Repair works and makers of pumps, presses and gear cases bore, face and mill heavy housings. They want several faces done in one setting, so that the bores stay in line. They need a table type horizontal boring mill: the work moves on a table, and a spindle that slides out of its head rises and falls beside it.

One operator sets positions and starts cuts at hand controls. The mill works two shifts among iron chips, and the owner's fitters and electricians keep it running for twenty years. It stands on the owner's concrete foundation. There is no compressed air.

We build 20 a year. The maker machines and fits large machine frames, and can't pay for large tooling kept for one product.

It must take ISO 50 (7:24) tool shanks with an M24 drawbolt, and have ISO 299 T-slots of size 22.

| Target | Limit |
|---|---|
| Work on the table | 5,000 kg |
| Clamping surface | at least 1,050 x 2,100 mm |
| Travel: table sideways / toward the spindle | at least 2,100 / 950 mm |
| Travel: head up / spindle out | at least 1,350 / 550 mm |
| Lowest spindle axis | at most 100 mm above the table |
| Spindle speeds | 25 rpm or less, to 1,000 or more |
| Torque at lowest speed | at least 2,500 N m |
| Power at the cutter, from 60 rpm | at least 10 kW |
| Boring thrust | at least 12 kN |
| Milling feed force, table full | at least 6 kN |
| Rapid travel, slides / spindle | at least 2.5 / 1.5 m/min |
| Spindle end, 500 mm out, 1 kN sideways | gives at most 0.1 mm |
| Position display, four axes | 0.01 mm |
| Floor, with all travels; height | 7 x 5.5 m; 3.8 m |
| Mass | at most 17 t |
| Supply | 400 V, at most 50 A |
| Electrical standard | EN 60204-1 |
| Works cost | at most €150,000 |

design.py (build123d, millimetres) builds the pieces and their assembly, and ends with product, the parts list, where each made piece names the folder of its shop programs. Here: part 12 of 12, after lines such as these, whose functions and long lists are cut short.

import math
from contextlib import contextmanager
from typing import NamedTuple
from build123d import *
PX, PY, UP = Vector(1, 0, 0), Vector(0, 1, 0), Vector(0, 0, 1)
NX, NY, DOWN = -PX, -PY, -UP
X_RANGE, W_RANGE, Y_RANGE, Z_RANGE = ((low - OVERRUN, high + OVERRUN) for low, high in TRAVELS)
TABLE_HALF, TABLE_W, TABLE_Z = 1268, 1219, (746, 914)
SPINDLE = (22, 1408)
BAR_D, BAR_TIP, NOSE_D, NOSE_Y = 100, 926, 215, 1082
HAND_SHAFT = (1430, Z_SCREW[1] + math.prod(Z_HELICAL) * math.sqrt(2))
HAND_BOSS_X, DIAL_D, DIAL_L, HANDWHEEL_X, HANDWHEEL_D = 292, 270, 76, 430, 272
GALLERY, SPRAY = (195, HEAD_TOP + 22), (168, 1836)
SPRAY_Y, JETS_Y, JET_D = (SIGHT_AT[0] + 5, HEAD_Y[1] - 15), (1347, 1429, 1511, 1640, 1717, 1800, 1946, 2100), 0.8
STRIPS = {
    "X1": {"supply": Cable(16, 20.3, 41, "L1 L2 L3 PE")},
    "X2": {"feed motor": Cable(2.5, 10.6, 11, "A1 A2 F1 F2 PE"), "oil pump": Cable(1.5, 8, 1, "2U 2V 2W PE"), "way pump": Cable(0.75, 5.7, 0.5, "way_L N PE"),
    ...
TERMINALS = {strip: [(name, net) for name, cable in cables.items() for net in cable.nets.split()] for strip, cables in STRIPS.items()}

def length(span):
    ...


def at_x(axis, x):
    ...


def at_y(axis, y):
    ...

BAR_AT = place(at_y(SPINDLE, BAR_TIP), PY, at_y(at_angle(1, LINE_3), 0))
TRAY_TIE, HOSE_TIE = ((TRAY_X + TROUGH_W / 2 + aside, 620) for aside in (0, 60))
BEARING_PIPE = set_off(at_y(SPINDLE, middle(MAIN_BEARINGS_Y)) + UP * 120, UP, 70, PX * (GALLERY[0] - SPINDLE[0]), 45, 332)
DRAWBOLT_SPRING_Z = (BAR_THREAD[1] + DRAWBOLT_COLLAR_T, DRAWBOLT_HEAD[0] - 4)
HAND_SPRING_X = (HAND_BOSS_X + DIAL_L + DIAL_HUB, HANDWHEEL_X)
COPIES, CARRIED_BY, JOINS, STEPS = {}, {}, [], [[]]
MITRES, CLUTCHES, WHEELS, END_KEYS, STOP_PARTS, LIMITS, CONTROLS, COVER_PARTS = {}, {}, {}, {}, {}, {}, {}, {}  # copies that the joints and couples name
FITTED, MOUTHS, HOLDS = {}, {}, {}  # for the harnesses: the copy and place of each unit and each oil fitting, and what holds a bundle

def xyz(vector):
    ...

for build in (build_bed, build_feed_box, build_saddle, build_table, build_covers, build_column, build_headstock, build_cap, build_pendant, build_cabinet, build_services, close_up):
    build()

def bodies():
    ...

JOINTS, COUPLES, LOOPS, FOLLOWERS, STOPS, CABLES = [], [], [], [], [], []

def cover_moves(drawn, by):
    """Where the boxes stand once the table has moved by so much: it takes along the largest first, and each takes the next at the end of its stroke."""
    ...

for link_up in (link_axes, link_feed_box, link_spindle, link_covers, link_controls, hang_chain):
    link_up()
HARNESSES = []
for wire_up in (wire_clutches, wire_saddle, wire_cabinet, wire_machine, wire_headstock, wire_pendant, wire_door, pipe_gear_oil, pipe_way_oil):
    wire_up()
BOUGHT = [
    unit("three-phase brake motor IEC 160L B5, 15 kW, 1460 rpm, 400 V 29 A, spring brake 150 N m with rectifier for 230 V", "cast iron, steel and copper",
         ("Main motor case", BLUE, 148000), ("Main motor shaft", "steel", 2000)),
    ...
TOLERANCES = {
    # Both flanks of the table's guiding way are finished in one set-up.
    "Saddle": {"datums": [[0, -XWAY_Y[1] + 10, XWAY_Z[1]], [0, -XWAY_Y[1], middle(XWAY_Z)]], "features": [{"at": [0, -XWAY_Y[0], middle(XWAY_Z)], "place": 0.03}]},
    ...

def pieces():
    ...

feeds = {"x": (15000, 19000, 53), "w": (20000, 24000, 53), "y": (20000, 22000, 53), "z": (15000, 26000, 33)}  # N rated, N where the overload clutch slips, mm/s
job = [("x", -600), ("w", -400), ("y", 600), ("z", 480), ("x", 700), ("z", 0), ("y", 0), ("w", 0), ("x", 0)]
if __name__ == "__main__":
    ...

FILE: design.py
    show, drawn, table_at = [], {}, 0
    for k, (axis, to) in enumerate(job, 1):
        move = {f"{axis} axis": to, "spindle": 360 * k, "feed motor": 1080 * k}
        if axis == "x":
            move, table_at = move | cover_moves(drawn, to - table_at), to
        show.append({"move": move, "seconds": 0.8})
    product = {
        "name": "Table type horizontal boring mill",
        "yearly": 20,
        "pieces": pieces(),
        "bodies": bodies(),
        "joins": JOINS,
        "joints": JOINTS,
        "stops": STOPS,
        "loops": LOOPS,
        "couples": COUPLES,
        "followers": FOLLOWERS,
        "springs": [{"copy": "Return spring-1", "from": ["hand shaft", xyz(at_x(HAND_SHAFT, HAND_SPRING_X[0]))], "to": ["handwheel", xyz(at_x(HAND_SHAFT, HANDWHEEL_X))]},
                    {"copy": "Return spring-2", "from": ["drawbolt", xyz(at_y(SPINDLE, BAR_TIP + DRAWBOLT_SPRING_Z[0]))],
                     "to": ["boring spindle", xyz(at_y(SPINDLE, BAR_TIP + DRAWBOLT_SPRING_Z[1]))]}],
        # Supply: 400 V three-phase, 41 A, from the inlet by X1 and the isolator Q0 to the distribution block.
        #   Main motor, 29 A: breaker Q1, line contactor K0, reversing contactors K1, overload relay F1, X4, harness Main motor.
        #   Feed motor, 400 V DC 11 A, with field and encoder: Q2, contactor K2, semiconductor fuses F5, line reactor R1, drive U1, armature fuses F6, X2 and X3, harness Machine.
        #   Gear oil pump, 1 A: Q3, contactor K3, X2, harness Machine.
        # 230 V 4 A from the transformer T1, behind Q4 and F2: way oil pump 0.5 A by K4, and the readouts, in harness Machine.
        #   The main motor's spring brake, 0.5 A, is lifted through contacts of K0 and K1 (Main motor). The outlet has its own residual current breaker F4 (Outlet).
        # 24 V DC 5 A from G1, behind F3: the controller A2, the safety relay A1, the lamp (harness Headstock) and the pilot lamp (Door).
        #   Either stop button (Pendant, Headstock) opens A1, which drops K0 to K3 and the clutches. K1 holds itself, so a reset starts nothing but the oil pump.
        #   The switch of the drawbolt's flap (Headstock) drops K0.
        #   Four clutches, 1.3 A, one at a time: relays K5, X3, harnesses Machine and Clutch leads.
        #   Inputs of A2: buttons and axis selector (Pendant), F1, A1's output, which also clears the feed, the flap's switch, the oil pressure switch and the spindle sensor (Headstock),
        #   and each of the eight limit switches (Saddle, Apron, Machine, Headstock).
        # Earth: from the bar to the cabinet, its door, the column (Frame earth), each motor and the 0 V of G1 (Control wiring). The pendant and the junction box carry 24 V at most.
        # 10 V: the feed rate's potentiometer to U1, which spreads 1.7 to 2540 mm/min over it in even ratios (Pendant); the two meters from B1 and U1 (Door).
        # 5 V from the readouts: four scales, by harness Machine to X8 (X scale, Saddle) and X5 (Headstock).
        # Gear oil, 3.5 l/min at 3 bar: from the feed box through the pump to the headstock's riser, and back from its drain (three Gear oil hoses).
        # Way oil, 15 bar: a hose to the saddle's distributor and one to the headstock's, and from these fourteen tubes to ways, the headstock's lip, gib and keepers, nuts and mitres.
        "cables": CABLES,
        "harnesses": HARNESSES,
        "drives": [
            {"joint": "spindle", "by": ["Main motor case-1", "Main motor shaft-1"], "rated": 110, "peak": 250, "speed": 7200, "brake": True},
            {"joint": "feed motor", "by": ["Feed motor case-1", "Feed motor shaft-1"], "rated": 20, "peak": 30, "speed": 10500, "brake": False},
            *({"joint": f"{axis} axis", "by": CLUTCHES[axis], "rated": thrust, "peak": peak, "speed": speed, "brake": False} for axis, (thrust, peak, speed) in feeds.items()),
        ],
        "tools": [{"on": "Table-1", "at": [0, 0, TABLE_Z[1]], "payload_kg": 6000}, {"on": "Boring spindle-1", "at": xyz(BAR_AT.position), "payload_kg": 30}],
        "fills": [{"in": "Feed box-1", "of": "mineral oil", "litres": 15}],
        "tolerances": TOLERANCES,
        "order": STEPS[0],
        "show": show,
        "stands": False,
        "mounted": ["Bed-1"],
        "spec": {
            "grams": 14_000_000,
            "size": [6060, 4660, 3370],
            "volts": 400,
            "watts": 19500,
            "loads": [*({"joint": f"{axis} axis", "newtons": thrust} for axis, (thrust, *_) in feeds.items()), {"in": "Oil manifold-1", "bar": 3},
                      {"on": "Boring spindle-1", "newtons": feeds["z"][0], "way": xyz(PY), "at": xyz(BAR_AT.position)}],
            "work": [{"drive": f"{axis} axis", "by": "motor", "out": f"{axis} axis", "travel": length(travel), "newtons": feeds[axis][0], "rated": feeds[axis][1]}
                     for axis, travel in zip(feeds, (X_RANGE, W_RANGE, Y_RANGE, Z_RANGE))],
            "flows": [{"of": "oil", "bar": 3, "in": xyz((MOUTHS["riser"][1] * Pos(0, 0, -4)).position), "out": xyz(out), "bore": JET_D}
                      for out in (BEARING_PIPE[0] + DOWN * 10, at_y(SPRAY, JETS_Y[-1]) + DOWN * 4.5)],
            # the socket takes ISO 297 size 50 shanks on the drawbolt; BT50 has the same cone and keys
            "mates": [["Boring spindle-1", "BT50 spindle", xyz(BAR_AT.position), xyz(NY)], ["Table-1", "T-slot 22"]],
        },
    }
